We build robot welding cells for shops that join complex parts in steel, stainless steel and aluminium.
We need a six-axis fibre laser welding robot on its own pedestal, with a wire feeder, a closed wire spool and a monitor for the head's camera.

1. Volume is 300 a year. It is a middle-priced machine: cost matters, but not ahead of reach or reliability.
2. Payload is 6 kg on an ISO 9409-1-40-4-M6 tool flange.
3. The wrist centre must reach at least 1.3 m from the vertical turning axis. Seams lie 600 to 900 mm above the floor and 600 to 1,000 mm out from that axis, and are welded with the head vertical.
4. It must turn through at least 300 degrees to serve stations around it. The three main axes must reach 150 degrees a second.
5. Taught points must repeat within 0.1 mm.
6. When power fails, the arm must hold its full load in any position. If control fails at full speed, the main axes must still stop without breaking the arm's structure.
7. The laser gives 3 kW through a fibre with a QBH plug. Argon and cooling water come with it from separate cabinets. Supply is 220 V.
8. Filler wire is 1.0 or 1.2 mm, on 5 kg S200 spools, fed at up to 8 m/min. Spools must be changed without tools.
9. The floor has four M16 anchors on a 300 mm square. The foot and whatever is fixed to it must stay within a 550 mm square, supply lines apart.
10. The robot, without cabinets, must weigh under 250 kg for our hoist.
11. It works among welding fume, grinding dust and spatter.
12. The maker is a machine and sheet metal shop that works with a sand foundry. Its boring head ends at 100 mm diameter; larger seats must go to the grinder.

**Design reasoning**

**What the arm has to hold**

The worst static case is the arm stretched level with 6 kg on the flange. I estimate 480 N m at the shoulder (J2) and 138 N m at the elbow (J3), to be confirmed by weighing. The head's centre lies about 240 mm from the J5 axis, so the wrist sees 6 × 9.81 × 0.24 = 14 N m. Turning the stretched arm, about 50 kg m² by estimate, up to 169 deg/s (2.95 rad/s) in 0.45 s asks 50 × 2.95 / 0.45 = 328 N m of J1.

**Links and height for bench work**

The lower arm is 670 mm, and the forearm 680 with a 60 mm offset. With the shoulder 100 mm out, the reach is 100 + 670 + √(680² + 60²) = 1,453 mm. A 390 mm pedestal puts the shoulder 720 mm above the floor. With the head plumb, the nozzle hangs 353 mm below the wrist centre and 205 mm beyond it. The tightest corner, 600 out and 600 up, then needs J3 at about -63 degrees of its -80.

A parallel link could bring the elbow motor down to the shoulder. That motor weighs 4.6 kg, so the link would save 4.6 × 9.81 × 0.67 = 30 N m of 480, and it would obstruct the backward swing. I leave the motor at the elbow. The lower arm stands to one side, and the forearm comes back into the plane of J1, so the tool has no sideways offset.

**Where wire, spool and fibre go**

With the feeder on the pedestal, the rolls would push soft wire through the whole liner. On the elbow they push only along the forearm and down to the head. That costs J2 about 7 × 9.81 × 0.67 = 46 N m, which it can spare. The full spool would add another 34 N m there, so it rides on the turret, where its liner has to follow only J2 and J3.

A hollow wrist would hide the process lines. But the 22 mm conduit does not pass the 18 mm sleeve of the J4 reducer, and a larger one would not help: the J5 and J6 motors leave only 14 mm above and below them in the forearm. The conduit therefore runs outside, through an eye at the elbow and a split acetal holder on the forearm. The price is that the controller must hold J4 and J6 to about 150 degrees each way with the fibre fitted.

**Six drives against their loads**

J1 to J3 use cycloidal reducers, whose main bearings carry the links. The wrist uses strain-wave units, which are lighter. All are bought complete.

- J1: 4.8 N m × 105 × 0.8 = 403 N m, rated 400 against 328. Its peak of 1,000 also covers the drive's own inertia.
- J2: the 121:1 reducer limits it to 600 N m against 480. Ramping adds about as much as on J1, within its peak of 1,500. No balancer is needed.
- J3: the reducer limits it to 167 N m against 138, the thinnest margin of the main axes. Ramps draw on its peak of 412.
- J4 and J5: 0.32 × 120 × 0.72 = 27.6 N m against 14.
- J6: 0.32 × 50 × 0.72 = 11.5 N m against 6 × 9.81 × 0.12 = 7.

J2 is the fastest of the large motors: 169 deg/s × 121 / 6 = 3,410 rpm, of 4,000 allowed. Lifting the full load at that speed takes 480 × 2.95 / 0.8 = 1,770 W from a 1,500 W motor, so it runs in overload there.

The J4 reducer's crossed roller bearing alone carries the forearm and takes 187 N m. At full payload the controller must ramp J2 and J3 over 0.45 s, in a stop too. The brakes are kept small enough to respect the same limit, by estimate, when power fails.

**A fork wrist with its motors at the root**

The J5 and J6 motors lie across the root of the fork, close to the J4 axis, and drive by toothed belts under side covers. J5's reducer sits in one cheek and a 6810 bearing in the other. J6 passes through that bearing on a cross shaft and turns a mitre pair. J5 therefore moves J6, and the controller cancels this. A 10 mm phenolic disc keeps the head's heat from the wrist. The 70 × 10 mm steel bracket is bent so that the head hangs plumb with the forearm sloping 25 degrees and J5 bent 35.

**Iron below, aluminium above**

The base is grey iron; the turret and lower arm are ductile iron. The lower arm is slender, 93 × 40 mm outside near its narrowest place, with walls of about 8 to 9 mm. Even the full 480 N m there gives roughly 12 MPa, so stiffness decides, and iron is more than twice as stiff as aluminium. Elbow, forearm and wrist are cast in A356, because their weight loads every joint below.

At 300 a year, sand casting with cores gives hollow links without costly dies. Castings generally carry 1.5 degrees of draft, and about 3 mm of stock where they are machined. The seats of 104 to 160 mm, for the J1 to J3 reducers and the J1 and J2 motors, are ground. The J4 seat is 90 mm and the wrist seats are smaller, so those stay on the boring head. The larger J4 reducer asked for below has a seat of about 110 mm by catalogue, which must be ground too. Brackets and the feeder case are laser cut, and most are bent. The belt covers are moulded ABS and the spool case is thermoformed.

The pedestal is a 150 × 8 mm square tube with four gussets. J2's peak of 1,500 N m loads an anchor most along a diagonal, with 1,500 / 0.424 = 3.5 kN. The arm's thrust at shoulder height adds to this, and must be worked out to show whether the floor's four M16 anchors hold.

**Feeding the wire**

A 150 rpm gear motor drives two grooved rolls through 24:36 teeth. At the groove's mean radius of 14.55 mm this gives 100 × 2π × 14.55 = 9.1 m/min. Two sprung arms press ball bearings onto the wire. Their studs swing out of open forks, so wire is threaded without losing the setting. The spool lid has a hand knob and the hub a hand nut.

**Leads through a turning base**

Motor leads rise through a tube in J1, lined to 40 mm. Each has at least 1,120 mm hanging free in the column, so 167 degrees of turn twists it by 149 degrees a metre. The arm harness crosses J2 and J3 in free loops with 75 mm bends. Leads for J5 and J6 pass through J4 and coil in the forearm. Plugs behind a hatch in the elbow part them for service.

**Stopping when control fails**

Pins in polyurethane sleeves stop J1 to J3 beyond their working range. J1 carries an estimated 280 J, its drive's own rotation included. Its standing pin is soft S355, bends above the base, and lifts out for replacement. A hardened pin would pass the blow to the casting. J2's and J3's pins are hardened, so what their castings stand has to be worked out.

**Building and servicing it**

The welded pedestal is anchored first. Base, J1 reducer and turret go on as one unit, then the J1 motor, J2 drive, lower arm and elbow. The forearm is built on a bench with its wrist and J4 plate, and four screws hold that plate to the elbow. Head, feeder and spool come last. Three M12 threads in the turret take eyebolts for lifting; the spool bracket covers one of them, so it comes off first. Pairs of 3 mm holes set each joint's zero.

**Check against the brief**

- Volume: processes suit 300 a year. Cost: not costed; the moulds for the covers need checking.
- Payload 6 kg: torque met by calculation on every axis, subject to the 0.45 s ramp. J4's bearing isn't shown to carry that ramp with margin; its load must be worked out for the larger reducer below.
- Flange: met for screws, pilot and dowel; its outside is 63 mm across, where the standard has 50. The screws into J6's reducer, on a 51 mm circle, leave no room for 50, so we ask the buyer: does any tool centre on the outside?
- Reach: met, 1,453 mm against 1,300. Seam zone: met at all four corners.
- Turn: met, 334 degrees against 300. Speed: met on J1 and J3, 169 deg/s against 150. J2 is geared for the same, but its motor's torque curve must confirm it under full load.
- Repeatability: to be tested.
- Holding without power: missed for a power cut at speed; at rest, met by calculation. J2's brake holds 8 × 121 = 968 N m and J3's 2.4 × 105 = 252. Those of J4 and J5 hold 0.35 × 120 = 42, and J6's 0.35 × 50 = 17.5. The jolt on J4's bearing as the brakes drop at speed, an estimated 180 of its 187 N m, is to be tested. That is too thin for the one bearing that holds up forearm and head: J4 needs the next larger reducer. With today's wall, its 110 mm seat makes the forearm's root 67 mm in radius. That would cover the J4 plate's lower screws, 63 mm from the axis, and overhang the plate, which ends 60 mm below it. Root, plate, pulley and the elbow's front have to be worked out together.
- Overrun: missed too until J4 has that reducer, and to be tested. The 0.45 s ramp turns 2.95 × 0.45 / 2 = 0.66 rad, or 38 degrees; the pins allow only a few, which overloads J4's bearing. So a monitor in the cabinet, independent of the controller, cuts the drives and drops the brakes once an axis is too fast to stop short of its pins. The brakes take an estimated 0.05 s to close, or 169 × 0.05 = 8 degrees more, so the controller slows each main axis over its last 50 degrees. The brakes' jolt still brings J4's bearing to an estimated 180 of its 187 N m.
- Laser and 220 V: met, with a 3 kW QBH head and 220 V motors. The fibre's least bend radius is still to be compared with the 150 mm drawn. Gas and water: they have 6 mm hoses, whose flow must be checked with the head's maker.
- Wire: met for steel and stainless steel, 9.1 m/min against 8, with spool changes by hand. Aluminium wire needs U-grooved rolls, which are not drawn yet.
- Floor: met for size and hole pattern; the anchors' full load is still to be worked out. The foot is 380 mm square. The conduit clip reaches 218 mm from the centre, and the sockets on the base 244 mm, of 275 allowed.
- Mass: about 197 kg by estimate; to be weighed.
- Dust and spatter: J1 to J4 are sealed and belts covered, but the output seals of the J5 and J6 reducers must be confirmed with their maker. Bare sheet would leave the feeder case open at each end, by 2.5 mm beside the door and 4 mm beside the cover. Sponge rubber strips stuck inside both close it, with short pieces at the corners under the door and over the slots beside the stay's lug. To be tested. Whether the conduit's wrap and the ABS covers stand spatter is open, and decides their material.

Two weak spots remain in the cabling. Near the ends of J2's range the harness loop may brush the conduit bracket or the base. At the end of J3's range the arm passes the conduit by only about 8 mm, by estimate. Both need a trial with real cable. The controller ends J2's and J3's travel where that trial shows the 220 V leads and the fibre clear; reach and seams do not need the ends.

J4's larger reducer is not in the model below yet, and must be in before its release.

design.py (build123d, millimetres) builds the pieces and their assembly, and ends with product, the parts list, where each made piece names the folder of its shop programs. Its other words: bodies: what moves as one, the first standing still; joins: how the copies of a body hold; joints: a tree, each at 0 in the pose drawn; stops: copies that meet at the end of a range; couples: gears, screws, belts and cables; followers: pushed along until they touch; springs: their two ends; cables: drawn only; order: each copy with the way it comes from, and how far; show: about six seconds of the product at work; stands: false if it is held, hung or bolted down; mounted: what a wall, door or bench holds; yearly: how many are made in a year; spec: the ratings, loads, sizes and flows of such a product; drives: what moves each axis; tools: tool points with their payload. Part 1 of 6:

FILE: design.py
"""Six-axis fibre laser welding robot on a pedestal, with wire feeder, spool case and monitor."""

import functools
import math
from bisect import bisect
from collections import namedtuple
from itertools import accumulate

from build123d import *


# ---- Axes and links; the arm points to -x
PEDESTAL_H = 390
TURRET_Z = 160  # turret's underside above the base face
J2_OUT, J2_UP = 100, 170  # shoulder axis, from the J1 axis and the turret's underside
ARM_L, ELBOW_UP, FOREARM_L, WRIST_L = 670, 60, 680, 110
ARM_LEAN, FOREARM_DROP, WRIST_BEND = 14, 25, 35
J1_RANGE, J2_RANGE, J3_RANGE = (-167, 167), (-30, 175), (-80, 150)  # J2 from level, J3 from square
J4_RANGE, J5_RANGE, J6_RANGE = (-190, 190), (-135, 135), (-360, 360)

# ---- Shop standards
PITCH = {3: 0.5, 4: 0.7, 5: 0.8, 6: 1, 8: 1.25, 10: 1.5, 12: 1.75, 32: 1.5}
CLEAR = {3: 3.4, 4: 4.5, 5: 5.5, 6: 6.6, 8: 9, 10: 11, 12: 13.5}
HEAD = {3: 5.5, 4: 7, 5: 8.5, 6: 10, 8: 13, 10: 16, 12: 18}
CLINCH = {3: (4.2, 6.3, 1.5), 4: (5.4, 7.9, 2), 5: (6.4, 8.7, 2)}  # self-clinching nuts: hole, body and height
DRILL_POINT, JIG_POINT = 140, 118
LEAD_IN = 0.5
PLAY = 0.03  # off a spigot or shaft that slips into an H7 bore
STOCK, DRAFT = 3, 1.5  # machining stock and draft on castings
PRESS = 0.04  # on a hardened s6 pin in an H7 hole
LIGHT_PRESS = 0.01  # on a ground journal or seat that holds a bearing's ring, and lets a puller take it off
# Beside a reducer's pilot stands a diamond pin, whose head is 0.03 under size and so takes up 0.1 each way
DIAMOND_PRESS = 0.03  # on its oversize shank in an H7 hole
DIAMOND_HEAD, DIAMOND_LAND, DIAMOND_FLANK = 8, 0.15, 25  # the head's length; its two lands, times the diameter; the slope of its flanks
DOWEL_SLOT = (7, 5.02)  # for the second of two 5 mm dowels
CORD, GROOVE_W, GROOVE_H = 2, 2.8, 1.55  # O-ring cord and its groove
MARK_D, MARK_H = 3, 4  # zero holes: the two pins of a setting gauge enter a joint's pair only at its zero
EYE_M, EYE_L, EYE_SEAT = 12, 21, 30  # for DIN 580 eyebolts, which come out after lifting

# ---- Pedestal
FOOT, FOOT_T, FOOT_R, ANCHORS, ANCHOR_D = 380, 15, 8, 300, 18
COLUMN, COLUMN_WALL, COLUMN_R = 150, 8, 16
TOP, TOP_T, TOP_STOCK, VENT_D = 240, 13, 2, 60  # the top is faced flat to 0.05 after welding
WELL, WELL_R, GUARD_T, GUARD_LIP = 124, 16, 2, 3.5  # the top's opening, through which the loom hangs, and its edge guard
COLUMN_L = PEDESTAL_H - FOOT_T - TOP_T
GUSSET_W, GUSSET_H, GUSSET_T, GUSSET_TIP = 110, 325, 10, 8
EARTH_AT, FOOT_CLIP_AT = (170, -170), (100, 180)

# ---- Base
BASE_FLANGE, BASE_FLANGE_T, BASE_BOLTS, BASE_WALL = 212, 21, 176, 13
BASE_R, BASE_TOP_R, BASE_H, BASE_RIM_R, DECK_Z, DECK_UNDER = 106, 94, 108, 81, 110, 88
BOX_REAR, BOX_W, BOX_H = 222, 148, 112
WINDOW_W, WINDOW_H, WINDOW_Z = 102, 80, 50
PANEL_W, PANEL_H, PANEL_T, PANEL_Z = 134, 100, 4, 55
FLOOR_FRONT, FLOOR_T, SUNK_HEAD, FLOOR_SUNK = 108, 4, 9, 9.4  # it reaches over the pedestal's top
FLOOR_REBATE = 4.7  # the coated floor plate lies behind the base face, clear of the pedestal
Socket = namedtuple("Socket", "y z d flange holes clamp")
SHOULDER_SOCKET, ARM_SOCKET = Socket(-26, 36, 38, 44.5, 34.9, 32), Socket(24, 36, 44.5, 50.8, 39.7, 38)  # MIL-DTL-5015 shells 24 and 28
ENCODER_SOCKET, SOCKET_L = Socket(-24, 76, 25.4, 31, 24.6, 20), 42  # MIL-DTL-26482 shell 16; length with the cable clamp
BATTERY_AT, BATTERY_PAD_H, BATTERY_BOX, BATTERY_EARS = (162, 74.5, 56), 102, (104, 60, 32), 72  # outside, on the far wall
BOARD_L, BOARD_W, BOARD_T, BOARD_OFF, BOARD_HOLES, BOARD_LIFT = 88, 28, 1.6, 9, (80, 20), 6
CELL_AT, CELL_PEGS, CELL_PEG_D, BOARD_PLUG = (0, -3.5), (-23.24, 6), 2.64, 35  # AA holder
TUBE_D, TUBE_BORE, TUBE_L, TUBE_FLANGE, TUBE_FLANGE_T, TUBE_PCD = 45, 42, 134, 72, 6, 60
TUBE_LINER_BORE, TUBE_LINER_L, TUBE_LINER_PRESS = 40, 150, 0.15  # PTFE; it stands out of the tube at both ends
SEAL_D, SEAL_W = 55, 7  # DIN 3760 45 x 55 x 7
LEAD_SEAL_D, LEAD_SEAL_Z, LEAD_SEAL_H = 48, 67, 8  # closes the tube and grips its leads
DRAIN_Z, DRAIN_R = 99, TUBE_D / 2 + 4  # J1's old grease leaves under the reducer

# ---- Loom: screened torsion cable
POWER_D, J3_POWER_D, WRIST_POWER_D = 11, 9, 5.5  # four cores of 1.5, 0.75 and 0.34 mm2, and a brake pair
SIGNAL_D, WRIST_SIGNAL_D, EARTH_D = 5, 4, 3  # three pairs; one core of 1.5 mm2
HARNESS_D = 20  # a sleeve round the leads of J3 to J6 and an earth wire
LANES = [(3.5, 6), (1.5, -11), (12, -7.5), (-10, -5), (-13, 5.5)]  # in the tube: arm harness, J1 power and signal, J2 power and signal
LANE_D = (HARNESS_D, POWER_D, SIGNAL_D, POWER_D, SIGNAL_D)
# Between socket and seal each lead has about 1120 to 1200, hanging in a loop in the column, so that J1 twists it by 150 degrees a metre at most.
LOOP_X, LOOP_TOP, LOOP_R, LOOP_OUT, LOOP_KNEE = 35, 44, 66, 48, -220  # where it turns down; its bends; how far out it rises, and where it draws in
FLEX_R = 75  # the arm harness's free loops at J2 and J3, each about 665 long, keep 3.5 diameters through the whole range
J4_LANE = 3  # the four leads in J4's sleeve, from its axis each way
OUTLET_LEADS = [(-3, 0, J3_POWER_D), (5.5, 0, SIGNAL_D)]  # to J3

# ---- End stops: a hardened dog in one link meets a pin in a polyurethane sleeve in the other
Stop = namedtuple("Stop", "r pin length proud pad")  # radius about the axis; the pin, and how far it stands out; the sleeve's diameter
J1_STOP, J2_STOP, J3_STOP = Stop(120, 20, 60, 22, 30), Stop(116, 20, 50, 22, 40), Stop(92, 16, 36, 16, 32)
DOG_GAP = 1
# J1's standing pin is soft: it takes an overrun at full speed and reach, 280 J, by bending 30 degrees at about 22 kN, and is then changed.
J1_STOP_Z, STOP_SHANK, STOP_SOCKET, STOP_NECK, STOP_ROOT, STOP_BOSS_R, J1_PAD_L = 106, 32, 46, 46, 4, 28, 38
KEEPER_OFF, KEEPER = 24, (6.6, 22, 2)  # an ISO 7094 washer keeps the pin in its socket

# ---- Bought drives: catalogue sizes
Cycloid = namedtuple("Cycloid", "flange body carrier front seat length case_pcd case_m cases out_pcd out_m outs ring bore dowel")
CYCLOID_190 = Cycloid(190, 160, 140, 26, 50, 76, 175, 8, 16, 100, 10, 12, 66, 26, 41)
CYCLOID_145 = Cycloid(145, 120, 104, 20, 40, 65, 133, 6, 16, 76, 8, 12, 36, 24, 26)
J1_HOLLOW = 47
PILOT_H = 4  # a carrier's pilot in its link
Servo = namedtuple("Servo", "frame spigot spigot_h pcd flange shaft shaft_l body brake cap cap_l")
J1_SERVO = Servo(130, 110, 5, 145, 12, 22, 45, 105, 30, 58, 30)
J2_SERVO = Servo(130, 110, 5, 145, 12, 22, 45, 118, 20, 58, 32)
J3_SERVO = Servo(100, 95, 3, 115, 10, 19, 40, 110, 28, 48, 25)
WRIST_SERVO = Servo(40, 30, 2.5, 46, 5, 8, 20, 48, 22, 36, 16)
WRIST_PLUG, WRIST_PLUG_W = (13, 14.5), 7  # length, and distance from the shaft
POWER_PLUG_D, SIGNAL_PLUG_D = 21, 14  # M17 and M12, on the large motors
J3_MOTOR_RING, SPIGOT_GAP = 82, 0.1  # J3's flange is too narrow for an O-ring, which lies under its spigot
KEY_W, KEY_OUT, FLAT = 6, 2.5, 0.5  # DIN 6885 key; flat on small shafts
J1_CYCLOID, J2_RATIO, J3_RATIO, J4_WAVE, J5_WAVE, J6_WAVE = 35, 121, 105, 80, 80, 50
WAVE_D, WAVE_BODY, WAVE_PCD, WAVE_FLANGE = 79, 60, 71, 7  # strain-wave size 17
J4_D, J4_PCD, J4_HUB, J4_HUB_PCD, J4_SHAFT, J4_RING, J4_WAY = 90, 82, 70, 58, 25, 16, 18  # strain-wave size 20, hollow

# ---- Turret
TURRET_R, TURRET_H, TURRET_SIDE, TURRET_REAR = 96, 75, 80, 172
GEAR_ROOM = (26, 53)  # floor and roof
GEAR_M, PINION_Z, WHEEL_Z, WHEEL_FOOT, WHEEL_W, WHEEL_WEB = 2, 25, 75, 32, 16, 9
WHEEL_BORE, WHEEL_PCD, INPUT_D = 54, 66, 78
PINION_W, PINION_HUB, PINION_L = 20, 40, 36
J1_MOTOR_X = GEAR_M * (PINION_Z + WHEEL_Z) / 2
SHOULDER_R, SHOULDER_FACE, J2_MOTOR_Y, J2_OUT_Y = 110, 52, -32, 70
J2_DOG, J2_OVER, EAR_H, LUG_H, LUG_Y = 26, 17, 1, 17, 10
J2_PADS = (J2_RANGE[0] - J2_DOG - J2_OVER, J2_RANGE[1] - J2_DOG + J2_OVER)

# ---- Lower arm: rows along the arm from the J2 axis
ARM_INNER, ARM_MID, ARM_EDGE = 80, 100, 4  # the flat inner side, the parting, and the radius of the crease
ARM_ROWS = [(s, front, rear, ARM_INNER - 14, outer, (5, 7), ARM_MID) for s, front, rear, outer in [
    (-82, -82, 82, 119), (5, -82, 82, 121), (70, -79, 68, 134), (135, -76, 51, 145), (210, -77, 38, 143), (285, -76, 35, 137), (360, -73, 34, 130),
    (435, -67, 34, 124), (505, -58, 35, 120), (570, -57, 48, 118), (630, -71, 70, 116), (665, -75, 75, 115), (745, -75, 75, 115)]]
ARM_ROOM = [(s, *r, 4, ARM_MID) for s, *r in [
    (30, -44, 44, 94, 112), (80, -56, 48, 91, 122), (135, -65, 41, 88, 134), (210, -68, 29, 88, 134), (285, -67, 26, 88, 128),
    (360, -64, 25, 88, 121), (435, -58, 25, 88, 116), (505, -49, 26, 88, 112), (570, -42, 36, 90, 110), (645, -30, 30, 97, 108)]]
Hub = namedtuple("Hub", "s out_y wall pad opening boss face")
J3_OUT_Y = 80
SHOULDER_HUB, ELBOW_HUB = Hub(0, J2_OUT_Y, 20, 74, 122, 75, 124), Hub(ARM_L, J3_OUT_Y, 18, 62, 94, 62, 118)
ARM_SLOTS, SLOT_L, SLOT_W, SLOT_X, ARM_CLIPS = (255, 475), 80, 26, -14, ((165, 143), (560, 117))  # harness ways
CAP_T, SUMP_D, SUMP_H = 3, 22, 5  # the sumps lie round each hub's grease plug

# ---- Elbow, from the J3 axis along the forearm
ELBOW_R, ELBOW_FRONT, ELBOW_TOP, ELBOW_NEAR, ELBOW_FAR, ELBOW_PART = 82, -128, 132, -62, 60, -15
J3_MOTOR_Y, MOTOR_BAY = -12, 57
J4_PLATE_T, J4_PLATE_W, J4_HUB_SUNK = 12, 122, 2
J3_DOG, J3_OVER, ELBOW_SOCKET, INLET_M, OUTLET_D = 10, 16, (-49, 90), 32, 22
J3_PADS = (J3_OVER - 90 - J3_DOG - J3_RANGE[0], 270 - J3_DOG - J3_RANGE[1] - J3_OVER)
HATCH_AT, HATCH_W, HATCH_H, HATCH_T = (-95, 74), 38, 68, 2  # for the J4 belt and the plugs
PILLAR_L, J4_CENTRES = 20, 42
ACCESS_X, ACCESS_SPOT = 20, 13  # the spot faces of the two access holes in the sloping back
LinePlug = namedtuple("LinePlug", "size y")  # a mated pair for each wrist motor, upright behind the hatch
POWER_LINE, SIGNAL_LINE = LinePlug((10, 11, 25), 28), LinePlug((10, 7, 20), 40)  # two rows of three at 3 mm pitch, and of four at 2 mm
LINE_PLUG_X, LINE_PLUG_TOP, CRIMP_DEPTH = (-104, -93, -82), 70, 4  # J4, J5 and J6; a lead ends on its contacts, inside the housing

# ---- Forearm, from the wrist centre: rows (x, half width, half height, fullness)
FOREARM_ROWS = [(x, -w, w, -h, h, n, 0) for x, w, h, n in [
    (-45, 70, 45, 6), (10, 70, 45, 6), (120, 70, 45, 6), (148, 64, 45, 5), (164, 55, 46, 3.3), (180, 47, 47, 2), (198, 47, 47, 2),
    (225, 46, 46, 2), (300, 45, 45, 2), (420, 45, 45, 2), (470, 48, 48, 2), (505, 55, 55, 2), (522, 57, 57, 2), (543, 57, 57, 2)]]
FOREARM_ROOM = [(x, -w, w, -h, h, n, 0) for x, w, h, n in [
    (70, 40, 34, 6), (140, 40, 34, 6), (162, 41, 37, 3.3), (184, 40, 40, 2), (300, 39, 39, 2), (420, 39, 39, 2),
    (465, 40, 40, 2), (490, 34, 34, 2), (580, 34, 34, 2)]]
FORK_SIDE, FORK_GAP, CROTCH, FORK_TOP = 48, 41, 59, 43.5
ROOT_X, ROOT_SEAT, ROOT_STEP, ROOT_STEP_D = 538, 512, 531, 102
J6_CENTRES, J5_CENTRES = 102.5, 145  # belt centres
COVER_WALL, COVER_SCREWS, COVER_SEAT = 2.5, [(x, z) for x in (55, 122) for z in (-35, 35)], 3
Cover = namedtuple("Cover", "end half tail")  # where it ends, and its half height and depth there
NEAR_COVER, FAR_COVER = Cover(168, 32, 12), Cover(172, 38, 23)
COVER_R, COVER_DEPTH, COVER_KNEE, COVER_CORNER, COVER_EDGE, COVER_DRAFT = 44, 24, 116, 22, 10, 5
STRAP_X, STRAP_W = 186, 8

# ---- Wrist
BARREL_R, BARREL_SIDE, NECK_R, WRIST_FACE = 38, 39.5, 31, 70
J5_OUT_Y, J5_OUT_D, J5_OUT_PCD, J5_PILOT, J5_WALL = 26, 40, 24, 14, 7
SUPPORT, SHAFT_BEARING = (50, 65, 7), (8, 19, 6)  # 6810 and 698
SUPPORT_BOSS, SUPPORT_BOSS_H, SUPPORT_LIP, SUPPORT_FLOAT = 80, 2.5, 61, 0.25  # the 6810's outer ring slides in H7 between lip and cap
BEARING_CAP_T, BEARING_CAP_PCD = 2, 73
TRUNNION_SPIGOT, TRUNNION_PCD, TRUNNION_HEAD, TRUNNION_SUNK = 33, 42, 54, 4
TRUNNION_Y = (24, FORK_SIDE + SUPPORT_BOSS_H - SUPPORT_FLOAT, 55)  # inner end, underside of the head, outer end
MITRE_M, MITRE_Z, MITRE_BACK = 1.25, 20, 23
SHAFT_STEP, MITRE_SHIM = 10, 1  # each gear's shim, 0.8 to 1.2 in steps of 0.05, is gauged from its unit's flange before the mesh is closed
SHAFT_SEAL, TRUNNION_BORE = (SHAFT_STEP, 16, 4), 14  # DIN 3760, between the mitre gears' grease and the belt
BELT_PITCH, BELT_W, BELT_BACK, BELT_LINE, TOOTH_R, TOOTH_H = 5, 9, 1.7, 0.57, 1.6, 2.1  # HTD 5M
TOOTH_LIP = 0.5  # the tip radius of an ISO 13050 H5M groove
SMALL_TEETH, LARGE_TEETH, PULLEY_L, PULLEY_RIM, PULLEY_OFF = 16, 24, 12, 1.7, 7.5
MOTOR_PULLEY_OFF, BELT_FLOAT = 6.5, 0.55  # from the motor's face; a belt runs free of the rim on each side of it
PLATE_T, PLATE_W, PLATE_EARS = 4, 42, 28  # motor plate
FLANGE_D, FLANGE_T, FLANGE_PILOT, J6_OUT_D, J6_OUT_PCD = 63, 12, 30, 58, 51
TOOL_PCD, TOOL_PILOT, TOOL_DOWEL = 40, 25, 6  # ISO 9409-1-40-4-M6
INSULATOR_T, TOOL_PILOT_H = 10, 4

# ---- Laser head and its bracket
BRACKET_T, BRACKET_R, BRACKET_W, BRACKET_TAIL, BRACKET_REACH, BRACKET_DROP, BRACKET_BEND = 10, 12, 70, 42, 110, 118, 120
BEAM_OFF, HEAD_W, HEAD_H, HEAD_NOSE, HEAD_SCREWS = 50, 64, 150, 180, [(y, z) for y in (-18, 18) for z in (-78, -108)]
HEAD_DOWELS = (-52, -108)
LANCE_D, LANCE_L, LANCE_THREAD, LANCE_BORE, NOZZLE_L, NOZZLE_THREAD, NOZZLE_SPIGOT = 22, 90, 18, 12, 34, 16, 8
GUIDE_Z, GUIDE_X, GUIDE_TILT, GUIDE_TURN = -244, -45, 32, 25  # the wire stands out 15, and meets the beam 12 below the gas nozzle
GUIDE_D, GUIDE_T, GUIDE_ENDS, TIP_D, TIP_L = 10, 14, (-42, 36), 8, 28
GUIDE_SPOT, GUIDE_SPOT_Z = 12, 4  # the spot face on which the clamp's slanted hole starts
TIP_BORE, TIP_MOUTH = 1.6, 2.1  # a mouth is the radius of an entry cone

# ---- Wire feeder
FEEDER_X, FEEDER_L, FEEDER_W, FEEDER_H, CASE_T, DOOR_T, SILL_H = -65, 195, 146, 198, 2, 1.5, 18
SADDLE_T, SPINE_W, SPINE_T, BULKHEAD_Y = 6, 48, 3, 8
PORT_L, PORT_H, PORT_R, PORT_Z, PANE_T = 134, 78, 26, 107, 2
LATCH_Y, HINGE_L, HINGE_SCREWS = -40, 180, (-75, -25, 25, 75)
FEED_T, FEED_L, FEED_Z, WIRE_Y, LINER_D = 10, 140, (55, 160), -18.5, 6
WIRE_GROOVE, GROOVE_FLOOR = 0.9, 0.2  # a 90 degree V for 1.0 and 1.2 wire; other wires take other rolls and nozzles
ROLL_D, ROLL_X, ROLL_Z, ROLL_TEETH, FEED_TEETH, FEED_M, FEED_GEAR_W, ROLL_L, BUSH_L = 30, 24, 95, 36, 24, 1, 8, 23, 20
FEED_DROP, PIVOT, POST_X, POST_Y, POST_FOOT, POST_TOP = 18, (11, 148), 48, -27, 100, 118
MID_POST, MID_GUIDE_D, MID_GUIDE_L, MID_GUIDE_BORE, MID_GUIDE_MOUTH = 4, 5, 18, 2, 2.2
WIRE_WAY, INLET_MOUTH, INLET_NOSE, LINER_SEAT = 3, 2.7, -29, 5  # in the liner sockets
LEVER_T, LEVER_H, LEVER_TOP, LEVER_END, FORK_W, LEVER_LIFT = 10, 12, 143.5, 58, 6.9, 81
STUD_PIVOT, STUD_L, STUD_EYE, STUD_T, STUD_SWING = (52, 124.5), 50, 12, 6, 51  # DIN 444 M5; it swings out of the arm's fork, and keeps its setting
SEAT_D, SEAT_BORE, SEAT_T, SEAT_DROP, SEAT_RISE = 13, 5.2, 1.5, 1, 4
SPRING_L, SPRING_FREE, SPRING_D, SPRING_WIRE, KNOB_D, KNOB_H = 17, 21, 11, 1.6, 18, 25
STAY_X, STAY_T, STAY_R, STAY_HOOK, CATCH_L, BUFFER_T = 87, 3, (54, 66), 80, 14, 3  # the door's stay, about its hinge
AXLE_L, PIVOT_L, END_PLAY, SHIM_T = ROLL_L + 2, LEVER_T + 2, 0.2, 0.95  # ISO 7379 shoulders, with a shim each side
AXLE_RELIEF = 8  # in the bulkhead, for the tips of their threads
IDLER = (10, 30, 9)  # 6200 as pressure roll

# ---- Monitor, conduit guides, spool
MONITOR, MONITOR_Z, MONITOR_REACH, STRAP_T, STRAP_HALF = (136, 118, 24), 73, 138, 4, 24
MAST_X, MAST_W, MAST_T, MAST_H, MAST_FOOT, MAST_TOP = 132, 60, 4, 156, 32, 80
CONDUIT_D, CONDUIT_Z, CLIP_LIFT, CLIP_OFF, CONDUIT_OFF = 22, 132, 14, 19, 24
HOLDER_L, HOLDER_H, HOLDER_FLARE, HOLDER_LINER = 84, 50, 150, (-19.5, 15.5)  # split, with a passage that opens to both ends
RIGGER_X, RIGGER_L, RIGGER_BEND, RIGGER_H, RIGGER_T = (136, 176), 160, 70, 56, 6  # holds the conduit clear of base and plugs
GUIDE_ARM_Z, GUIDE_ARM_X, GUIDE_KNOB_X, GUIDE_PIN, GUIDE_ARM_W = 78, 230, 96, 22, 40
Eye = namedtuple("Eye", "x hole bore lip")  # in the guide arm, with its grommet
CONDUIT_EYE, LINER_EYE = Eye(218, 32, 26, 3), Eye(248, 14, 8, 1)
COLLAR_D, COLLAR_H = 38, 14  # on the conduit: it rests on the eye and carries the hanging bow
CONDUIT_Y, FEEDER_LEAD_D = 92, 6  # beside the feeder
CONDUIT_TOP, SERVICE_RISE = 240, 56  # conduit and leads round the feeder's rear corner inside the sweep of the lower arm
BRANCH_X, SERVICE_X, SERVICE_Z = 80, -56, (76, 26)  # the feeder leads' service loop lets the conduit slide 150, where J4 needs 100
SPOOL_AT, SPOOL_PLATE_T, SPINDLE_M, DRUM_OFF, SPACER_SPIGOT, SPACER_PIN = (116, 105), 12, 12, 15, 24, 27
DRUM_R, DRUM_L, DRUM_SPLIT, DRUM_WALL, SPOUT, SPOUT_R, SPOUT_ANGLE = 135, 157, 60, 3, 153, 22, 33
LINER_GRIP, LINER_STOP, LINER_MOUTH = 0.4, -6, 4.5  # the spool case's bush squeezes the liner, whose end stands on its lip
SPOOL_D, SPOOL_W, SPOOL_BORE, SPOOL_Z = 200, 55, 51, 78  # EN ISO 544 S200


# ======================================================================== Modelling aids
X, Y, Z = Vector(1, 0, 0), Vector(0, 1, 0), Vector(0, 0, 1)
LOW = (Align.CENTER, Align.CENTER, Align.MIN)
HIGH = (Align.CENTER, Align.CENTER, Align.MAX)
SIDE_VIEW = Plane((0, 0, 0), x_dir=X, z_dir=-Y)  # a sketch here has x and z for its coordinates
END_VIEW = Plane((0, 0, 0), x_dir=Y, z_dir=X)  # and here y and z
FAR = 400  # longer than any cut

Bore = namedtuple("Bore", "place kind d depth above", defaults=[0])


def facing(origin, normal, x_dir=None):
    """A place whose z points along the normal."""
    return Location(Plane(origin, x_dir=x_dir or (Y if abs(Vector(normal).X) > 0.9 else X), z_dir=normal))


def polar(r, angle):
    return r * math.cos(math.radians(angle)), r * math.sin(math.radians(angle))


def ring(place, pcd, count, start=0):
    return [place * Pos(*polar(pcd / 2, start + 360 * k / count)) for k in range(count)]


def spots(place, points):
    return [place * Pos(*p) for p in points]


def grid(place, a, b):
    return spots(place, [(i * a / 2, j * b / 2) for i in (-1, 1) for j in (-1, 1)])


def lifted(places, by):
    return [p * Pos(0, 0, by) for p in places]


def behind(places, thickness):
    """The same holes, seen from the other face."""
    return [p * Pos(0, 0, -thickness) * Rot(180, 0, 0) for p in places]


def bores(kind, places, d, depth, above=0):
    """Holes that go down from places. Kinds: drill, tap, ream, these through, or blind from a jig; seat (fitted, with a lead-in), sink, groove (for an O-ring)."""
    return [Bore(p, kind, d, depth, above) for p in (places if isinstance(places, list) else [places])]


def dowel_slot(place):
    """It lies along the place's x, which points to the other dowel."""
    with BuildSketch(Plane(place)) as slot:
        SlotOverall(*DOWEL_SLOT)
    return slot.sketch.face()


def clinch_holes(places, d, thickness):
    return bores("drill", places, CLINCH[d][0], thickness)


def tap_drill(d):
    return round(round((d - PITCH[d]) * 20) / 20, 2)


def drill_of(hole):
    """Diameter and full depth of the drill under a blind thread or dowel hole."""
    return (tap_drill(hole.d), hole.depth + 3 * PITCH[hole.d]) if hole.kind == "tap" else (hole.d - 0.2, hole.depth + 1.5)


def spun(profile, place=Location()):
    """The solid of a profile (r, z) about the z of a place."""
    return place * Solid.revolve(Face(Wire.make_polygon([(r, 0, z) for r, z in profile])), 360, Axis.Z)


def cutter(hole):
    r, deep = hole.d / 2, hole.depth
    if hole.kind == "groove":
        return spun([(r - GROOVE_W / 2, 0), (r + GROOVE_W / 2, 0), (r + GROOVE_W / 2, -deep), (r - GROOVE_W / 2, -deep)], hole.place)
    mouth = [(0, 0), (r + LEAD_IN, 0), (r, -LEAD_IN)] if hole.kind == "seat" else [(0, hole.above), (r, hole.above)]
    if hole.kind in ("tap", "ream"):
        d, full = drill_of(hole)
        return spun([*mouth, (r, -deep), (d / 2, -deep), (d / 2, -full), (0, -full - d / 2 / math.tan(math.radians(DRILL_POINT / 2)))], hole.place)
    point = r / math.tan(math.radians(JIG_POINT / 2)) if hole.kind == "drill blind" else 0
    return spun([*mouth, (r, -deep), (0, -deep - point)], hole.place)


def machine(holes):
    """Cuts holes in the part that is being built, the large ones first."""
    for d in sorted({h.d for h in holes}, reverse=True):
        add([cutter(h) for h in holes if h.d == d], mode=Mode.SUBTRACT)


def threads(holes):
    return [{"male": False, "d": h.d, "pitch": PITCH[h.d], "from": list(h.place.position), "to": list((h.place * Pos(0, 0, -h.depth)).position)}
            for h in holes if "tap" in h.kind]


def section_of(profile):
    """A turned piece's half section, for revolve."""
    with BuildSketch(Plane.XZ) as half:
        Polygon(*profile, align=None)
    return half.sketch


def drum(d, z0, z1, bore=0, edge=0):
    """Profile of a ring or disc, with its outer edges broken."""
    r = d / 2
    return [(bore / 2, z0), *([(r - edge, z0), (r, z0 + edge), (r, z1 - edge), (r - edge, z1)] if edge else [(r, z0), (r, z1)]), (bore / 2, z1)]


def funnel(mouth, bore, z, way):
    """The two corners of a 60 degree cone that leads wire into a bore."""
    return [(mouth, z), (bore, z + way * (mouth - bore) / math.tan(math.radians(30)))]


def block(x0, x1, y0, y1, z0, z1):
    return Solid.make_box(x1 - x0, y1 - y0, z1 - z0, Plane((x0, y0, z0)))


def shape_of(points, radius=0, plane=Plane.XY):
    """A polygon with rounded corners; a point may give its own radius as a third number."""
    face = Face(Wire.make_polygon([p[:2] for p in points]))
    for p in points:
        if r := (p[2] if len(p) > 2 else radius):
            face = face.fillet_2d(r, [min(face.vertices(), key=lambda v: math.dist((v.X, v.Y), p[:2]))])
    return plane * (face if face.normal_at().Z > 0 else -face)


def rounded_box(width, height, radius, place):
    return place * shape_of([(x * width / 2, y * height / 2) for x, y in ((1, -1), (1, 1), (-1, 1), (-1, -1))], radius)


def belt_round(discs, plane=Plane.XY):
    """The face inside a string laid round discs (x, y, r), which are listed anticlockwise."""
    pairs = list(zip(discs, discs[1:] + discs[:1]))
    normals = [math.degrees(math.atan2(b[1] - a[1], b[0] - a[0]) - math.acos((a[2] - b[2]) / math.dist(a[:2], b[:2]))) for a, b in pairs]
    on = lambda disc, angle: Vector(disc[:2]) + Vector(polar(disc[2], angle))
    edges = []
    for k, (a, b) in enumerate(pairs):
        edges.append(Edge.make_three_point_arc(on(a, normals[k - 1]), on(a, normals[k - 1] + (normals[k] - normals[k - 1]) % 360 / 2),
                                               on(a, normals[k])))
        edges.append(Edge.make_line(on(a, normals[k]), on(b, normals[k])))
    return plane * Face(Wire(edges))


def folded(path, thickness, radius, plane):
    """The section of a bent strip: the path is one of its faces, and the metal lies to the left of it."""
    points = [Vector(p) for p in path]
    ways = [(b - a).normalized() for a, b in zip(points, points[1:])]
    lefts = [Z.cross(w) for w in ways]
    mitres = [lefts[0], *((a + b) / (1 + a.dot(b)) for a, b in zip(lefts, lefts[1:])), lefts[-1]]
    turns = [0, *(a.cross(b).Z for a, b in zip(ways, ways[1:])), 0]
    own = [(p.X, p.Y, t and radius + thickness * (t > 0)) for p, t in zip(points, turns)]
    other = [(p.X + m.X * thickness, p.Y + m.Y * thickness, t and radius + thickness * (t < 0)) for p, m, t in zip(points, mitres, turns)]
    return shape_of(own + other[::-1], plane=plane)


def draft_over(length):
    return abs(length) * math.tan(math.radians(DRAFT))


def gear_face(module, teeth, backlash):
    """Involute teeth of 20 degrees, one of them on +x."""
    pitch_r, angle = module * teeth / 2, math.radians(20)
    base_r, root_r, tip_r = pitch_r * math.cos(angle), pitch_r - 1.25 * module, pitch_r + module
    involute = lambda a: math.tan(a) - a
    half = lambda r: math.degrees((math.pi * module / 2 - backlash) / 2 / pitch_r + involute(angle) - involute(math.acos(min(base_r / r, 1))))
    low = max(base_r, root_r)
    radii = [low, (low + tip_r) / 2, tip_r]
    edges = []
    for k in range(teeth):
        mid, step = 360 * k / teeth, 360 / teeth
        for side in (-1, 1):
            edges.append(Edge.make_three_point_arc(*(polar(r, mid + side * half(r)) for r in radii)))
            if low > root_r:
                edges.append(Edge.make_line(polar(root_r, mid + side * half(low)), polar(low, mid + side * half(low))))
        edges.append(Edge.make_three_point_arc(*(polar(tip_r, mid + s * half(tip_r)) for s in (-1, 0, 1))))
        edges.append(Edge.make_three_point_arc(*(polar(root_r, a) for a in (mid + half(low), mid + step / 2, mid + step - half(low)))))
    face = Face(Wire(edges))
    return face if face.normal_at().Z > 0 else -face


def section(x, y0, y1, z0, z1, n, mid, slope, side):
    """The outline across X at x: y0 to y1 wide at height mid, z0 to z1 high. n: 2 an ellipse, 3 full, 6 nearly square; (above, below) if they differ. Both halves lean in from mid by slope, the draft."""
    y, half, edges = (y0 + y1) / 2, (y1 - y0) / 2, []
    for high, power in zip((z1 - mid, z0 - mid), n if isinstance(n, tuple) else (n, n)):
        if abs(high) < 1e-6:
            edges.append(Edge.make_line((x, y1, mid), (x, y0, mid)))
            continue
        lean = min(slope * abs(high), 0.6 * half)
        turns = [k * math.pi / 400 for k in range(401)]
        rise = [abs(math.sin(t)) ** (2 / power) if 0 < k < 400 else 0 for k, t in enumerate(turns)]
        fine = [Vector(x, y + (half - lean * r) * math.copysign(abs(math.cos(t)) ** (2 / power), math.cos(t)), mid + high * r)
                for t, r in zip(turns, rise)]
        run = [0, *accumulate((b - a).length for a, b in zip(fine, fine[1:]))]
        spots = [(bisect(run, s := run[-1] * k / 12) - 1, s) for k in range(1, 12)]
        points = [fine[0], *(fine[i] + (fine[i + 1] - fine[i]) * ((s - run[i]) / (run[i + 1] - run[i])) for i, s in spots), fine[-1]]
        ways = [Vector(0, -lean, way * high).normalized() * (run[-1] / 12) for way in (1, -1)]
        edges.append(Edge.make_spline(points, ways, parameters=list(range(13)), scale=False))
    return Wire([edges[side < 0], Edge.make_line((x, y0, mid), (x, y1, mid))] if side else edges)


def rounded(s, depth, how):
    """Rows that close the end s over depth: a "dome", a barrel about "y" or "z" (which narrows at its tip, for draft), or "flat" with an edge of that radius."""
    x, y0, y1, z0, z1, n, mid = s
    y, out = (y0 + y1) / 2, []
    for f in (0.12, 0.2, 0.3, 0.4, 0.5, 0.6, 0.7, 0.8, 0.87, 0.93, 0.97, 0.99, 1):
        fy, fz = {"dome": (f, f), "y": (1, f), "z": (f, 1 - (1 - f) ** 4 * 1.3), "flat": (1, 1)}[how]
        edge = abs(depth) * (1 - f) * (how == "flat")
        out.append((x + depth * (1 - math.sqrt(1 - f * f)), y + (y0 - y) * fy + edge, y + (y1 - y) * fy - edge, mid + (z0 - mid) * fz + edge,
                    mid + (z1 - mid) * fz - edge, n, mid))
    return out


def even(rows):
    """Rows at even steps, on curves that pass through the given ones and never overshoot them: a loft through uneven sections bulges."""
    flat = [(*r[:5], *(r[5] if isinstance(r[5], tuple) else (r[5], r[5])), r[6]) for r in rows]
    steps = [math.hypot(b[0] - a[0], max(abs(v - u) for u, v in zip(a[1:5], b[1:5]))) for a, b in zip(flat, flat[1:])]
    rates = [[(v - u) / h for u, v in zip(a, b)] for a, b, h in zip(flat, flat[1:], steps)]
    slopes = [rates[0], *([2 * p * q / (p + q) if p * q > 0 else 0 for p, q in zip(a, b)] for a, b in zip(rates, rates[1:])), rates[-1]]
    out, count = [], min(max(round(sum(steps) / 15), 20), 40)
    for i in range(count):
        s, k = i * sum(steps) / (count - 1), 0
        while k < len(steps) - 1 and s > steps[k]:
            s, k = s - steps[k], k + 1
        t, h = s / steps[k], steps[k]
        r = [(1 + 2 * t) * (1 - t) ** 2 * a + t * (1 - t) ** 2 * h * p + t * t * (3 - 2 * t) * b + t * t * (t - 1) * h * q
             for a, b, p, q in zip(flat[k], flat[k + 1], slopes[k], slopes[k + 1])]
        out.append((*r[:5], (r[5], r[6]), r[7]))
    return out


def laid(rows, wall, start, end, past):
    rows = [(*r[:5], r[5] if len(r) > 5 else 2.5, r[6] if len(r) > 6 else (r[3] + r[4]) / 2) for r in rows]
    if wall:
        slope = lambda k, i: (rows[min(k + 1, len(rows) - 1)][i] - rows[max(k - 1, 0)][i]) / (rows[min(k + 1, len(rows) - 1)][0] - rows[max(k - 1,
            0)][0])
        rows = [(r[0], *(r[i] + wall * math.hypot(1, slope(k, i)) * (1 if i % 2 else -1) for i in range(1, 5)), *r[5:]) for k, r in enumerate(rows)]
    for way, how in ((1, start), (-1, end)):
        first, rest = (rows[0], rows[1:]) if way > 0 else (rows[-1], rows[-2::-1])
        first = (first[0] + way * (wall if how else -past * bool(wall)), *first[1:])
        rows = ((rounded(first, way * max(how[0] - wall, 1), how[1]) if how else [first]) + rest)[::way]
    return even(rows)


def body(rows, wall=0.0, start=None, end=None, side=0, past=1.0, draft=1.5, at=Plane.XY):
    """A smooth solid along X through rows (x, y0, y1, z0, z1, n, mid); n and mid may be left off; mid = z0 (a flat bottom) is for solid bodies with square or dome ends only.
    start, end: (depth, "dome", "y", "z" or "flat") closes that end inside the first or last x, round or with an edge radius, and the next row lies further in than depth; None cuts it square and leaves it open.
    With wall: the room inside, which runs past an open end. side: 1 or -1 gives only what lies above or below mid; a room then reaches 1 past it, so that a half shell is the one less the other. at: where X, Y and Z lie."""
    rows = [(*r[:6], r[6] - side * bool(wall)) for r in laid(rows, wall, start, end, past)]
    near = [(rows[max(k - 1, 0)], rows[min(k + 1, len(rows) - 1)]) for k in range(len(rows))]
    steep = [min(math.hypot(1, max(abs(b[1] - a[1]), abs(b[2] - a[2])) / (b[0] - a[0])), 4) for a, b in near]
    return Solid.make_loft([at * section(*r, math.tan(math.radians(draft)) * s, side) for r, s in zip(rows, steep)])


BASE = Pos(0, 0, PEDESTAL_H)
TURRET = BASE * Pos(0, 0, TURRET_Z)
ARM = TURRET * Pos(-J2_OUT, 0, J2_UP) * Rot(0, ARM_LEAN, 0)
ELBOW = ARM * Pos(0, 0, ARM_L) * Rot(0, -ARM_LEAN - FOREARM_DROP, 0)
FOREARM = ELBOW * Pos(-FOREARM_L, 0, ELBOW_UP)
WRIST = FOREARM * Rot(0, -WRIST_BEND, 0)
TOOL = WRIST * facing((-WRIST_L, 0, 0), -X, Z)
BRACKET = TOOL * Pos(0, 0, INSULATOR_T)
BRACKET_LEG = Pos(BRACKET_REACH, 0, 0) * Rot(0, 270 - BRACKET_BEND, 0)  # on the leg's outer face, z up the leg, x into it
LASER = BRACKET * BRACKET_LEG * Pos(-BEAM_OFF, 0, 0)
FEEDER = ELBOW * Pos(FEEDER_X, 0, ELBOW_TOP + SADDLE_T)
SPOOL_PLATE = TURRET * facing((SPOOL_AT[0], -TURRET_SIDE, SPOOL_AT[1]), -Y)
DRUM = SPOOL_PLATE * Pos(0, 0, SPOOL_PLATE_T + DRUM_OFF)
MAST = FOREARM * Pos(MAST_X, 0, FORK_TOP)

# A reducer's origin is its output face, with z into it; a motor's is its flange face, with z along its shaft.
J1_UNIT = Pos(0, 0, DECK_Z - TURRET_Z)  # in the turret
J2_UNIT = facing((-J2_OUT, J2_OUT_Y, J2_UP), -Y)  # in the turret
J3_UNIT = facing((0, J3_OUT_Y, 0), -Y)  # in the elbow
J1_MOTOR = facing((J1_MOTOR_X, 0, TURRET_H), -Z, -Y)
J2_MOTOR = facing((-J2_OUT, J2_MOTOR_Y, J2_UP), Y, Z)
J3_MOTOR = facing((0, J3_MOTOR_Y, 0), Y, -Z)
J4_UNIT = facing((ROOT_SEAT, 0, 0), X)  # in the forearm
J4_PLATE = facing((ELBOW_FRONT, 0, ELBOW_UP), X)  # in the elbow, on the plate's rear face
J4_MOTOR = facing((ELBOW_FRONT + PILLAR_L + PLATE_T, 0, ELBOW_UP + J4_CENTRES), -X, Z)
J5_UNIT = facing((0, J5_OUT_Y, 0), Y)  # in the forearm
J5_MOTOR = facing((J5_CENTRES, FORK_SIDE, 0), Y)
J6_MOTOR = facing((J6_CENTRES, -FORK_SIDE, 0), -Y)
J6_UNIT = facing((FLANGE_T - WRIST_L, 0, 0), X)  # in the wrist
NEAR_AXIS = facing((0, 0, 0), -Y)


def case_ring(unit, place):
    """Where a cycloidal case's screws enter its housing."""
    return behind(ring(place, unit.case_pcd, unit.cases, 180 / unit.cases), -unit.seat)


def carrier_ring(unit, place):
    return ring(place, unit.out_pcd, unit.outs, 180 / unit.outs)


def carrier_dowel(unit, place):
    return place * Pos(unit.dowel, 0)


def motor_ring(servo, place):
    return behind(ring(place, servo.pcd, 4, 45), 0)


def marks(*places):
    return bores("ream blind", list(places), MARK_D, MARK_H, 1.5)


def pin_seat(stop, places, kind="ream"):
    return bores(kind, places, stop.pin, stop.length - stop.proud)


def motor_seat(servo, place, through):
    """Pilot with the O-ring's recess or groove, shaft hole and threads under a flange motor."""
    face, floor = behind([place], 0), servo.spigot_h + SPIGOT_GAP
    if servo == J3_SERVO:
        pilot = bores("seat", face, servo.spigot, floor) + bores("groove", lifted(face, -floor), J3_MOTOR_RING, GROOVE_H - SPIGOT_GAP)
    else:
        pilot = [*bores("sink", face, servo.spigot + 2 * GROOVE_W, GROOVE_H),
                 *bores("seat", lifted(face, -GROOVE_H), servo.spigot, servo.spigot_h + 1 - GROOVE_H)]
    return [*pilot, *bores("sink", face, servo.frame / 2, through), *bores("tap", motor_ring(servo, place), 8, 27 - servo.flange)]


# ---- Pedestal and base
EARTH = Pos(*EARTH_AT, FOOT_T)
BASE_BOLT_AT = grid(Location(), BASE_BOLTS, BASE_BOLTS)
BASE_DOWEL_AT = spots(Location(), [(-94, 60), (60, -94)])  # a round dowel, and a diamond pin that gives way toward it
BASE_DIAMOND = facing(BASE_DOWEL_AT[1].position, -Z, BASE_DOWEL_AT[0].position - BASE_DOWEL_AT[1].position)
BASE_JACK_AT = spots(Location(), [(-94, -60), (60, 94)])  # threads that lift the base off its dowels
FOOT_CLIP = Pos(*FOOT_CLIP_AT, FOOT_T) * Rot(0, 0, 180)
FOOT_HOLES = bores("tap through", EARTH, 8, FOOT_T) + bores("tap through", FOOT_CLIP, 6, FOOT_T)
TOP_HOLES = bores("tap through", lifted(BASE_BOLT_AT, TOP_T), 12, TOP_T) + bores("ream through", lifted(BASE_DOWEL_AT, TOP_T), 8, TOP_T)
DECK = Pos(0, 0, DECK_Z)
UNDER_DECK = facing((0, 0, DECK_UNDER), -Z)
PANEL = facing((BOX_REAR, 0, 0), X)
PANEL_SCREW_AT = grid(PANEL * Pos(0, PANEL_Z), PANEL_W - 14, PANEL_H - 22)
FLOOR_L = BOX_REAR - FLOOR_FRONT
FLOOR = facing((BOX_REAR - FLOOR_L / 2, 0, FLOOR_REBATE), -Z)
FLOOR_SCREW_AT = grid(FLOOR, FLOOR_L - 54, BOX_W - BASE_WALL - 1)
FLOOR_HOLES = bores("drill", [FLOOR.inverse() * p for p in lifted(FLOOR_SCREW_AT, FLOOR_T)], CLEAR[4], FLOOR_T)
BATTERY = facing(BATTERY_AT, Y)
STANDOFF_AT = grid(BATTERY * Pos(0, BOARD_OFF), *BOARD_HOLES)
BATTERY_SCREW_AT = spots(BATTERY, [(0, -BATTERY_EARS / 2), (0, BATTERY_EARS / 2)])
BATTERY_LEAD = BATTERY * Pos(10, -18)
BASE_EARTH = UNDER_DECK * Pos(J1_STOP.r + 46, 0)
TUBE_SCREW_AT = ring(UNDER_DECK, TUBE_PCD, 3)
J1_PIN = Pos(J1_STOP.r, 0, J1_STOP_Z)
J1_KEEPER = J1_PIN * Pos(KEEPER_OFF, 0)
DRAIN = facing((-BASE_TOP_R, 0, DRAIN_Z), -X)
J1_DOWEL = carrier_dowel(CYCLOID_190, DECK)
CARRIER_HOLES = bores("drill", carrier_ring(CYCLOID_190, DECK), CLEAR[10], DECK_Z - DECK_UNDER)
UNDER_DECK_HOLES = [
    *bores("sink", UNDER_DECK, 124, 0, STOCK), *bores("sink", UNDER_DECK, TUBE_D + 2 * GROOVE_W, GROOVE_H), *bores("tap", TUBE_SCREW_AT, 5, 12),
    *bores("sink", BASE_EARTH, 12, 0, STOCK), *bores("tap", BASE_EARTH, 4, 7)]
BASE_HOLES = [
    *bores("sink", DECK * Pos(0, 0, PILOT_H), 2 * BASE_RIM_R + 8, 0, STOCK + 1),
    *bores("seat", DECK * Pos(0, 0, PILOT_H), CYCLOID_190.carrier, PILOT_H), *bores("seat", DECK, TUBE_D, DECK_Z - DECK_UNDER),
    *bores("ream", J1_DOWEL, 8, 10),
    *bores("sink", lifted(BASE_BOLT_AT, BASE_FLANGE_T - 2), 25, 0, 3), *bores("drill", behind(BASE_BOLT_AT, 0), CLEAR[12], BASE_FLANGE_T),
    *bores("ream through", behind(BASE_DOWEL_AT, 0), 8, BASE_FLANGE_T), *bores("tap through", behind(BASE_JACK_AT, 0), 8, BASE_FLANGE_T),
    *bores("tap", PANEL_SCREW_AT, 5, 11), *bores("tap", FLOOR_SCREW_AT, 4, 10),
    *bores("sink", J1_PIN, STOP_SHANK + 8, 0, BOX_H - J1_STOP_Z), *bores("seat", J1_PIN, STOP_SHANK, STOP_SOCKET),
    *bores("sink", J1_KEEPER, KEEPER[1] + 2, 0, BOX_H - J1_STOP_Z), *bores("tap", J1_KEEPER, 6, 12),
    *bores("sink", DECK, 2 * DRAIN_R + 7, 2),
    *bores("tap", STANDOFF_AT, 3, 7.5), *bores("tap", BATTERY_SCREW_AT, 4, 7.5), *bores("drill", BATTERY_LEAD, 8, 18)]
BASE_JIG_HOLES = [*bores("drill blind", DRAIN, tap_drill(8), BASE_TOP_R - DRAIN_R, 2), *bores("tap", DRAIN, 8, 10, 2),
                  *bores("drill blind", Pos(-DRAIN_R, 0, DECK_Z), 5, DECK_Z - DRAIN_Z), *marks(facing((0, BASE_TOP_R + 1, 90), Y))]
SOCKETS = (SHOULDER_SOCKET, ARM_SOCKET, ENCODER_SOCKET)
SOCKET_AT = [Pos(s.y, s.z, PANEL_T) for s in SOCKETS]
SOCKET_SCREW_AT = [p for s, place in zip(SOCKETS, SOCKET_AT) for p in grid(place, s.holes, s.holes)]
PANEL_EARTH = facing((24, 78, 0), -Z)
PANEL_HOLES = bores("tap through", PANEL_EARTH, 4, PANEL_T) + bores("tap through", SOCKET_SCREW_AT, 3, PANEL_T)

# ---- Turret
UNDERSIDE = facing((0, 0, 0), -Z)
J1_DOG = UNDERSIDE * Pos(-J1_STOP.r, 0)
J2_PAD_AT = [facing((-J2_OUT - x, SHOULDER_FACE + EAR_H, J2_UP + z), Y) for x, z in (polar(J2_STOP.r, a) for a in J2_PADS)]
SPOOL_SCREW_AT = grid(facing((SPOOL_AT[0], -TURRET_SIDE, TURRET_H / 2), -Y), 70, 36)

TURRET_CLIP, J1_GREASE = facing((104, TURRET_SIDE, 66), Y) * Rot(0, 0, 30), facing((76, TURRET_SIDE, 38), Y)
RIGGER_SCREW_AT = [facing((RIGGER_X[0] + 14, TURRET_SIDE, z), Y) for z in (12, RIGGER_H - 12)]
LUG = Pos(-J2_OUT, LUG_Y, J2_UP + SHOULDER_R + LUG_H - 2)
EYE_AT = [LUG, *(facing((SPOOL_AT[0], side * TURRET_SIDE, 30), side * Y) for side in (-1, 1))]  # a three-leg sling lifts the folded arm
J2_GREASE = J2_MOTOR * Rot(180, 0, 0) * Pos(-76, 0)
FIXTURE_AT = [p for p in case_ring(CYCLOID_190, J1_UNIT) if abs(p.position.X) < 20]  # four tap holes run through, for the milling fixture
TURRET_HOLES = [
    *bores("drill", FIXTURE_AT, tap_drill(8), TURRET_H + STOCK),
    *bores("seat", UNDERSIDE, CYCLOID_190.body, GEAR_ROOM[0]), *bores("tap", case_ring(CYCLOID_190, J1_UNIT), 8, 18),
    *pin_seat(J1_STOP, J1_DOG), *bores("sink", LUG, EYE_SEAT, 0, STOCK), *bores("tap", EYE_AT, EYE_M, EYE_L),
    *bores("sink", UNDERSIDE * Pos(0, 0, -GEAR_ROOM[1]), SEAL_D + 8, 0, STOCK), *bores("seat", UNDERSIDE * Pos(0, 0, -GEAR_ROOM[1]), SEAL_D, SEAL_W),
    *bores("sink", UNDERSIDE * Pos(0, 0, -GEAR_ROOM[1] - SEAL_W), LEAD_SEAL_D, 21),
    *motor_seat(J1_SERVO, J1_MOTOR, TURRET_H - GEAR_ROOM[1] + 2),
    *bores("sink", behind([J2_UNIT], -CYCLOID_190.seat), CYCLOID_190.flange + 4, 0, 56),
    *bores("seat", behind([J2_UNIT], -CYCLOID_190.seat), CYCLOID_190.body, 30),
    *bores("tap", case_ring(CYCLOID_190, J2_UNIT), 8, 18), *pin_seat(J2_STOP, J2_PAD_AT),
    *bores("sink", behind([J2_MOTOR], 0), 2 * SHOULDER_R - 32, 0, 30), *motor_seat(J2_SERVO, J2_MOTOR, 23),
    *bores("tap through", J2_GREASE, 6, 23), *bores("tap", SPOOL_SCREW_AT + RIGGER_SCREW_AT, 8, 17), *bores("tap", TURRET_CLIP, 6, 12),
    *bores("drill", J1_GREASE, tap_drill(6), 45), *bores("tap", J1_GREASE, 6, 10)]
TURRET_MARKS = marks(facing((0, TURRET_R, 12), Y), facing((-J2_OUT - SHOULDER_R, 40, J2_UP), -X))
WHEEL_SCREW_AT = ring(Pos(0, 0, WHEEL_WEB), WHEEL_PCD, 6)
PINION_SCREW = facing((PINION_HUB / 2, 0, 8), X)


# ---- Lower arm
def hub_face(hub):
    return facing((0, hub.out_y, hub.s), -Y)


def hub_lid(hub):
    return facing((0, hub.face, hub.s), Y)


def cap_ring(hub, place):
    return ring(place, hub.opening / 2 + hub.boss, 4, 45)


def hub_holes(hub, unit):
    face = hub_face(hub)
    return [*bores("sink", face * Pos(0, 0, PILOT_H), 2 * hub.pad + 6, 0, STOCK), *bores("seat", face * Pos(0, 0, PILOT_H), unit.carrier, PILOT_H),
            *bores("drill", carrier_ring(unit, face), CLEAR[unit.out_m], hub.wall), *bores("ream through", carrier_dowel(unit, face), 8, hub.wall),
            *bores("sink", hub_lid(hub), 2 * hub.boss + 4, 0, 16),
            *bores("sink", hub_lid(hub), hub.opening, hub.face - hub.out_y - hub.wall), *bores("tap", cap_ring(hub, hub_lid(hub)), 5, 10)]


PLUG_HOLES = [h for hub in (SHOULDER_HUB, ELBOW_HUB) for h in bores("tap through", hub_face(hub) * Pos(0, 0, -SUMP_H), 8, hub.wall - 2 * SUMP_H)]
J2_DOG_AT = facing((-polar(J2_STOP.r, J2_DOG)[1], SHOULDER_FACE + EAR_H + J2_STOP.proud + DOG_GAP, polar(J2_STOP.r, J2_DOG)[0]), -Y)
J3_DOG_AT = facing((polar(J3_STOP.r, J3_DOG)[1], ELBOW_FAR + J3_STOP.proud + DOG_GAP, ARM_L - polar(J3_STOP.r, J3_DOG)[0]), -Y)
DOGS = ((J2_STOP, J2_DOG_AT), (J3_STOP, J3_DOG_AT))
ARM_CLIP_AT = [facing((SLOT_X + CLIP_OFF, y, s), Y, Z) for s, y in ARM_CLIPS]
ARM_EARTH = ARM_CLIP_AT[0] * Pos(12, -3)
ARM_HOLES = [*hub_holes(SHOULDER_HUB, CYCLOID_190), *hub_holes(ELBOW_HUB, CYCLOID_145),
             *(h for stop, p in DOGS for h in bores("sink", p, stop.pin + 20, 0, STOCK) + pin_seat(stop, p, "ream blind")),
             *bores("sink", [p * Pos(0, -8) for p in ARM_CLIP_AT], 38, 0, 5), *bores("tap through", ARM_CLIP_AT, 6, 12),
             *bores("tap through", ARM_EARTH, 4, 12)]
ARM_MARKS = marks(facing((ARM_ROWS[1][1], ARM_MID, 0), -X), facing((ARM_ROWS[-1][2], ARM_MID, ARM_L), X))

# ---- Elbow
J4_PLATE_SCREW_AT = spots(J4_PLATE, [(-50, 58), (50, 58), (-42, -47), (42, -47)])
J4_DOWEL_AT = spots(J4_PLATE, [(-53, 40), (53, 40)])
SADDLE_SCREW_AT = grid(Pos(-52, 0, ELBOW_TOP), 76, 86)
J3_PAD_AT = [facing((-x, ELBOW_FAR, z), Y) for x, z in (polar(J3_STOP.r, a) for a in J3_PADS)]
J3_GREASE = facing((0, 16, -ELBOW_R), -Z)  # under the housing, in the open; its hole ends behind the reducer
ELBOW_INLET = facing((ELBOW_SOCKET[0], ELBOW_FAR, ELBOW_SOCKET[1]), Y)
HATCH = facing((HATCH_AT[0], ELBOW_FAR, HATCH_AT[1]), Y)
HATCH_SCREW_AT = spots(HATCH, [(0, side * (HATCH_H / 2 + 7)) for side in (-1, 1)])
ELBOW_OUTLET = facing((-82, -28, -18), -Z)
ACCESS_AT = [facing((ACCESS_X, side * PLATE_EARS, ELBOW_UP + J4_CENTRES), X) for side in (-1, 1)]  # a driver reaches the J4 belt's tension screws
ELBOW_MARKS = marks(facing((ELBOW_R, 45, 0), X))  # J3 with the forearm square
ELBOW_FIXTURE_AT = [p for p in case_ring(CYCLOID_145, J3_UNIT) if max(p.position.X, -p.position.Z) > 62]  # four tap holes run through, for the milling fixture
ELBOW_FIXTURE_HOLES = bores("drill", ELBOW_FIXTURE_AT, tap_drill(6), J3_OUT_Y - CYCLOID_145.seat - ELBOW_PART, STOCK)
ELBOW_HOLES = [
    *bores("sink", behind([J3_UNIT], -CYCLOID_145.seat), CYCLOID_145.flange + 3, 0, 21),
    *bores("seat", behind([J3_UNIT], -CYCLOID_145.seat), CYCLOID_145.body, 27),
    *bores("tap", case_ring(CYCLOID_145, J3_UNIT), 6, 17), *motor_seat(J3_SERVO, J3_MOTOR, 26), *bores("sink", J3_GREASE, 12, 0, STOCK),
    *bores("drill", J3_GREASE, tap_drill(6), ELBOW_R - CYCLOID_145.body / 2 + 1), *bores("tap", J3_GREASE, 6, 10),
    *bores("tap", behind(J4_PLATE_SCREW_AT, 0), 6, 16), *bores("ream", behind(J4_DOWEL_AT, 0), 5, 8), *bores("tap through", SADDLE_SCREW_AT, 6, 20),
    *pin_seat(J3_STOP, J3_PAD_AT), *bores("tap", HATCH_SCREW_AT, 4, 8), *bores("tap through", ELBOW_INLET, INLET_M, 18),
    *bores("sink", ELBOW_OUTLET, OUTLET_D + 8, 0, 30), *bores("drill", ELBOW_OUTLET, OUTLET_D, 54),
    *bores("sink", ACCESS_AT, ACCESS_SPOT, 0, 16), *bores("tap through", ACCESS_AT, 10, 15)]
J4_HUB_SCREW_AT = ring(Location(), J4_HUB_PCD, 12, 15)
PILLAR_AT = spots(Location(), [(-PLATE_EARS, J4_CENTRES), (PLATE_EARS, J4_CENTRES)])
PLATE_FRONT = facing((0, 0, -J4_PLATE_T), -Z)
PLATE_EARTH = Pos(36, -22)
J4_PLATE_HOLES = [
    *bores("seat", PLATE_FRONT, J4_HUB, 3), *bores("sink", PLATE_FRONT, 44, J4_PLATE_T),
    *bores("sink", J4_HUB_SCREW_AT, 9.5, J4_HUB_SUNK), *bores("drill", J4_HUB_SCREW_AT, CLEAR[5], J4_PLATE_T),
    *bores("tap", [*PILLAR_AT, PLATE_EARTH], 4, 7.5), *bores("ream through", J4_PLATE.inverse() * J4_DOWEL_AT[0], 5, J4_PLATE_T),
    *(h for p in behind([J4_PLATE.inverse() * p for p in J4_PLATE_SCREW_AT], J4_PLATE_T)
      for h in bores("sink", p, 11, 6) + bores("drill", p, CLEAR[6], J4_PLATE_T))]
J4_PLATE_SLOT = J4_PLATE.inverse() * J4_DOWEL_AT[1]
J4_PLATE_MARKS = marks(facing((J4_PLATE_W / 2, 0, -J4_PLATE_T / 2), X))

# ---- Forearm
ROOT = facing((ROOT_X, 0, 0), X)
J4_OUT_SCREW_AT, J4_OUT_DOWEL = ring(J4_UNIT, J4_PCD, 8, 22.5), Pos(0, J4_PCD / 2)
FAR_SIDE, NEAR_SIDE = facing((0, FORK_SIDE, 0), Y), facing((0, -FORK_SIDE, 0), -Y)
J5_CASE_SCREW_AT = ring(FAR_SIDE, WAVE_PCD, 8, 22.5)
SUPPORT_FACE = NEAR_SIDE * Pos(0, 0, SUPPORT_BOSS_H)
BEARING_CAP_SCREW_AT = ring(Location(), BEARING_CAP_PCD, 4, 45)
BEARING_CAP_HOLES = bores("drill", lifted(BEARING_CAP_SCREW_AT, BEARING_CAP_T), CLEAR[3], BEARING_CAP_T)
J5_SEAT = Bore(FAR_SIDE, "seat", WAVE_BODY, 9)  # bored from the near side, in line with the support bearing's
EAR_AT = spots(Location(), [(0, -PLATE_EARS), (0, PLATE_EARS)])
MOTOR_SCREW_AT = ring(Location(), WRIST_SERVO.pcd, 2, 45)
MAST_SCREW_AT = grid(Pos(MAST_X, 0, FORK_TOP), 16, 26)
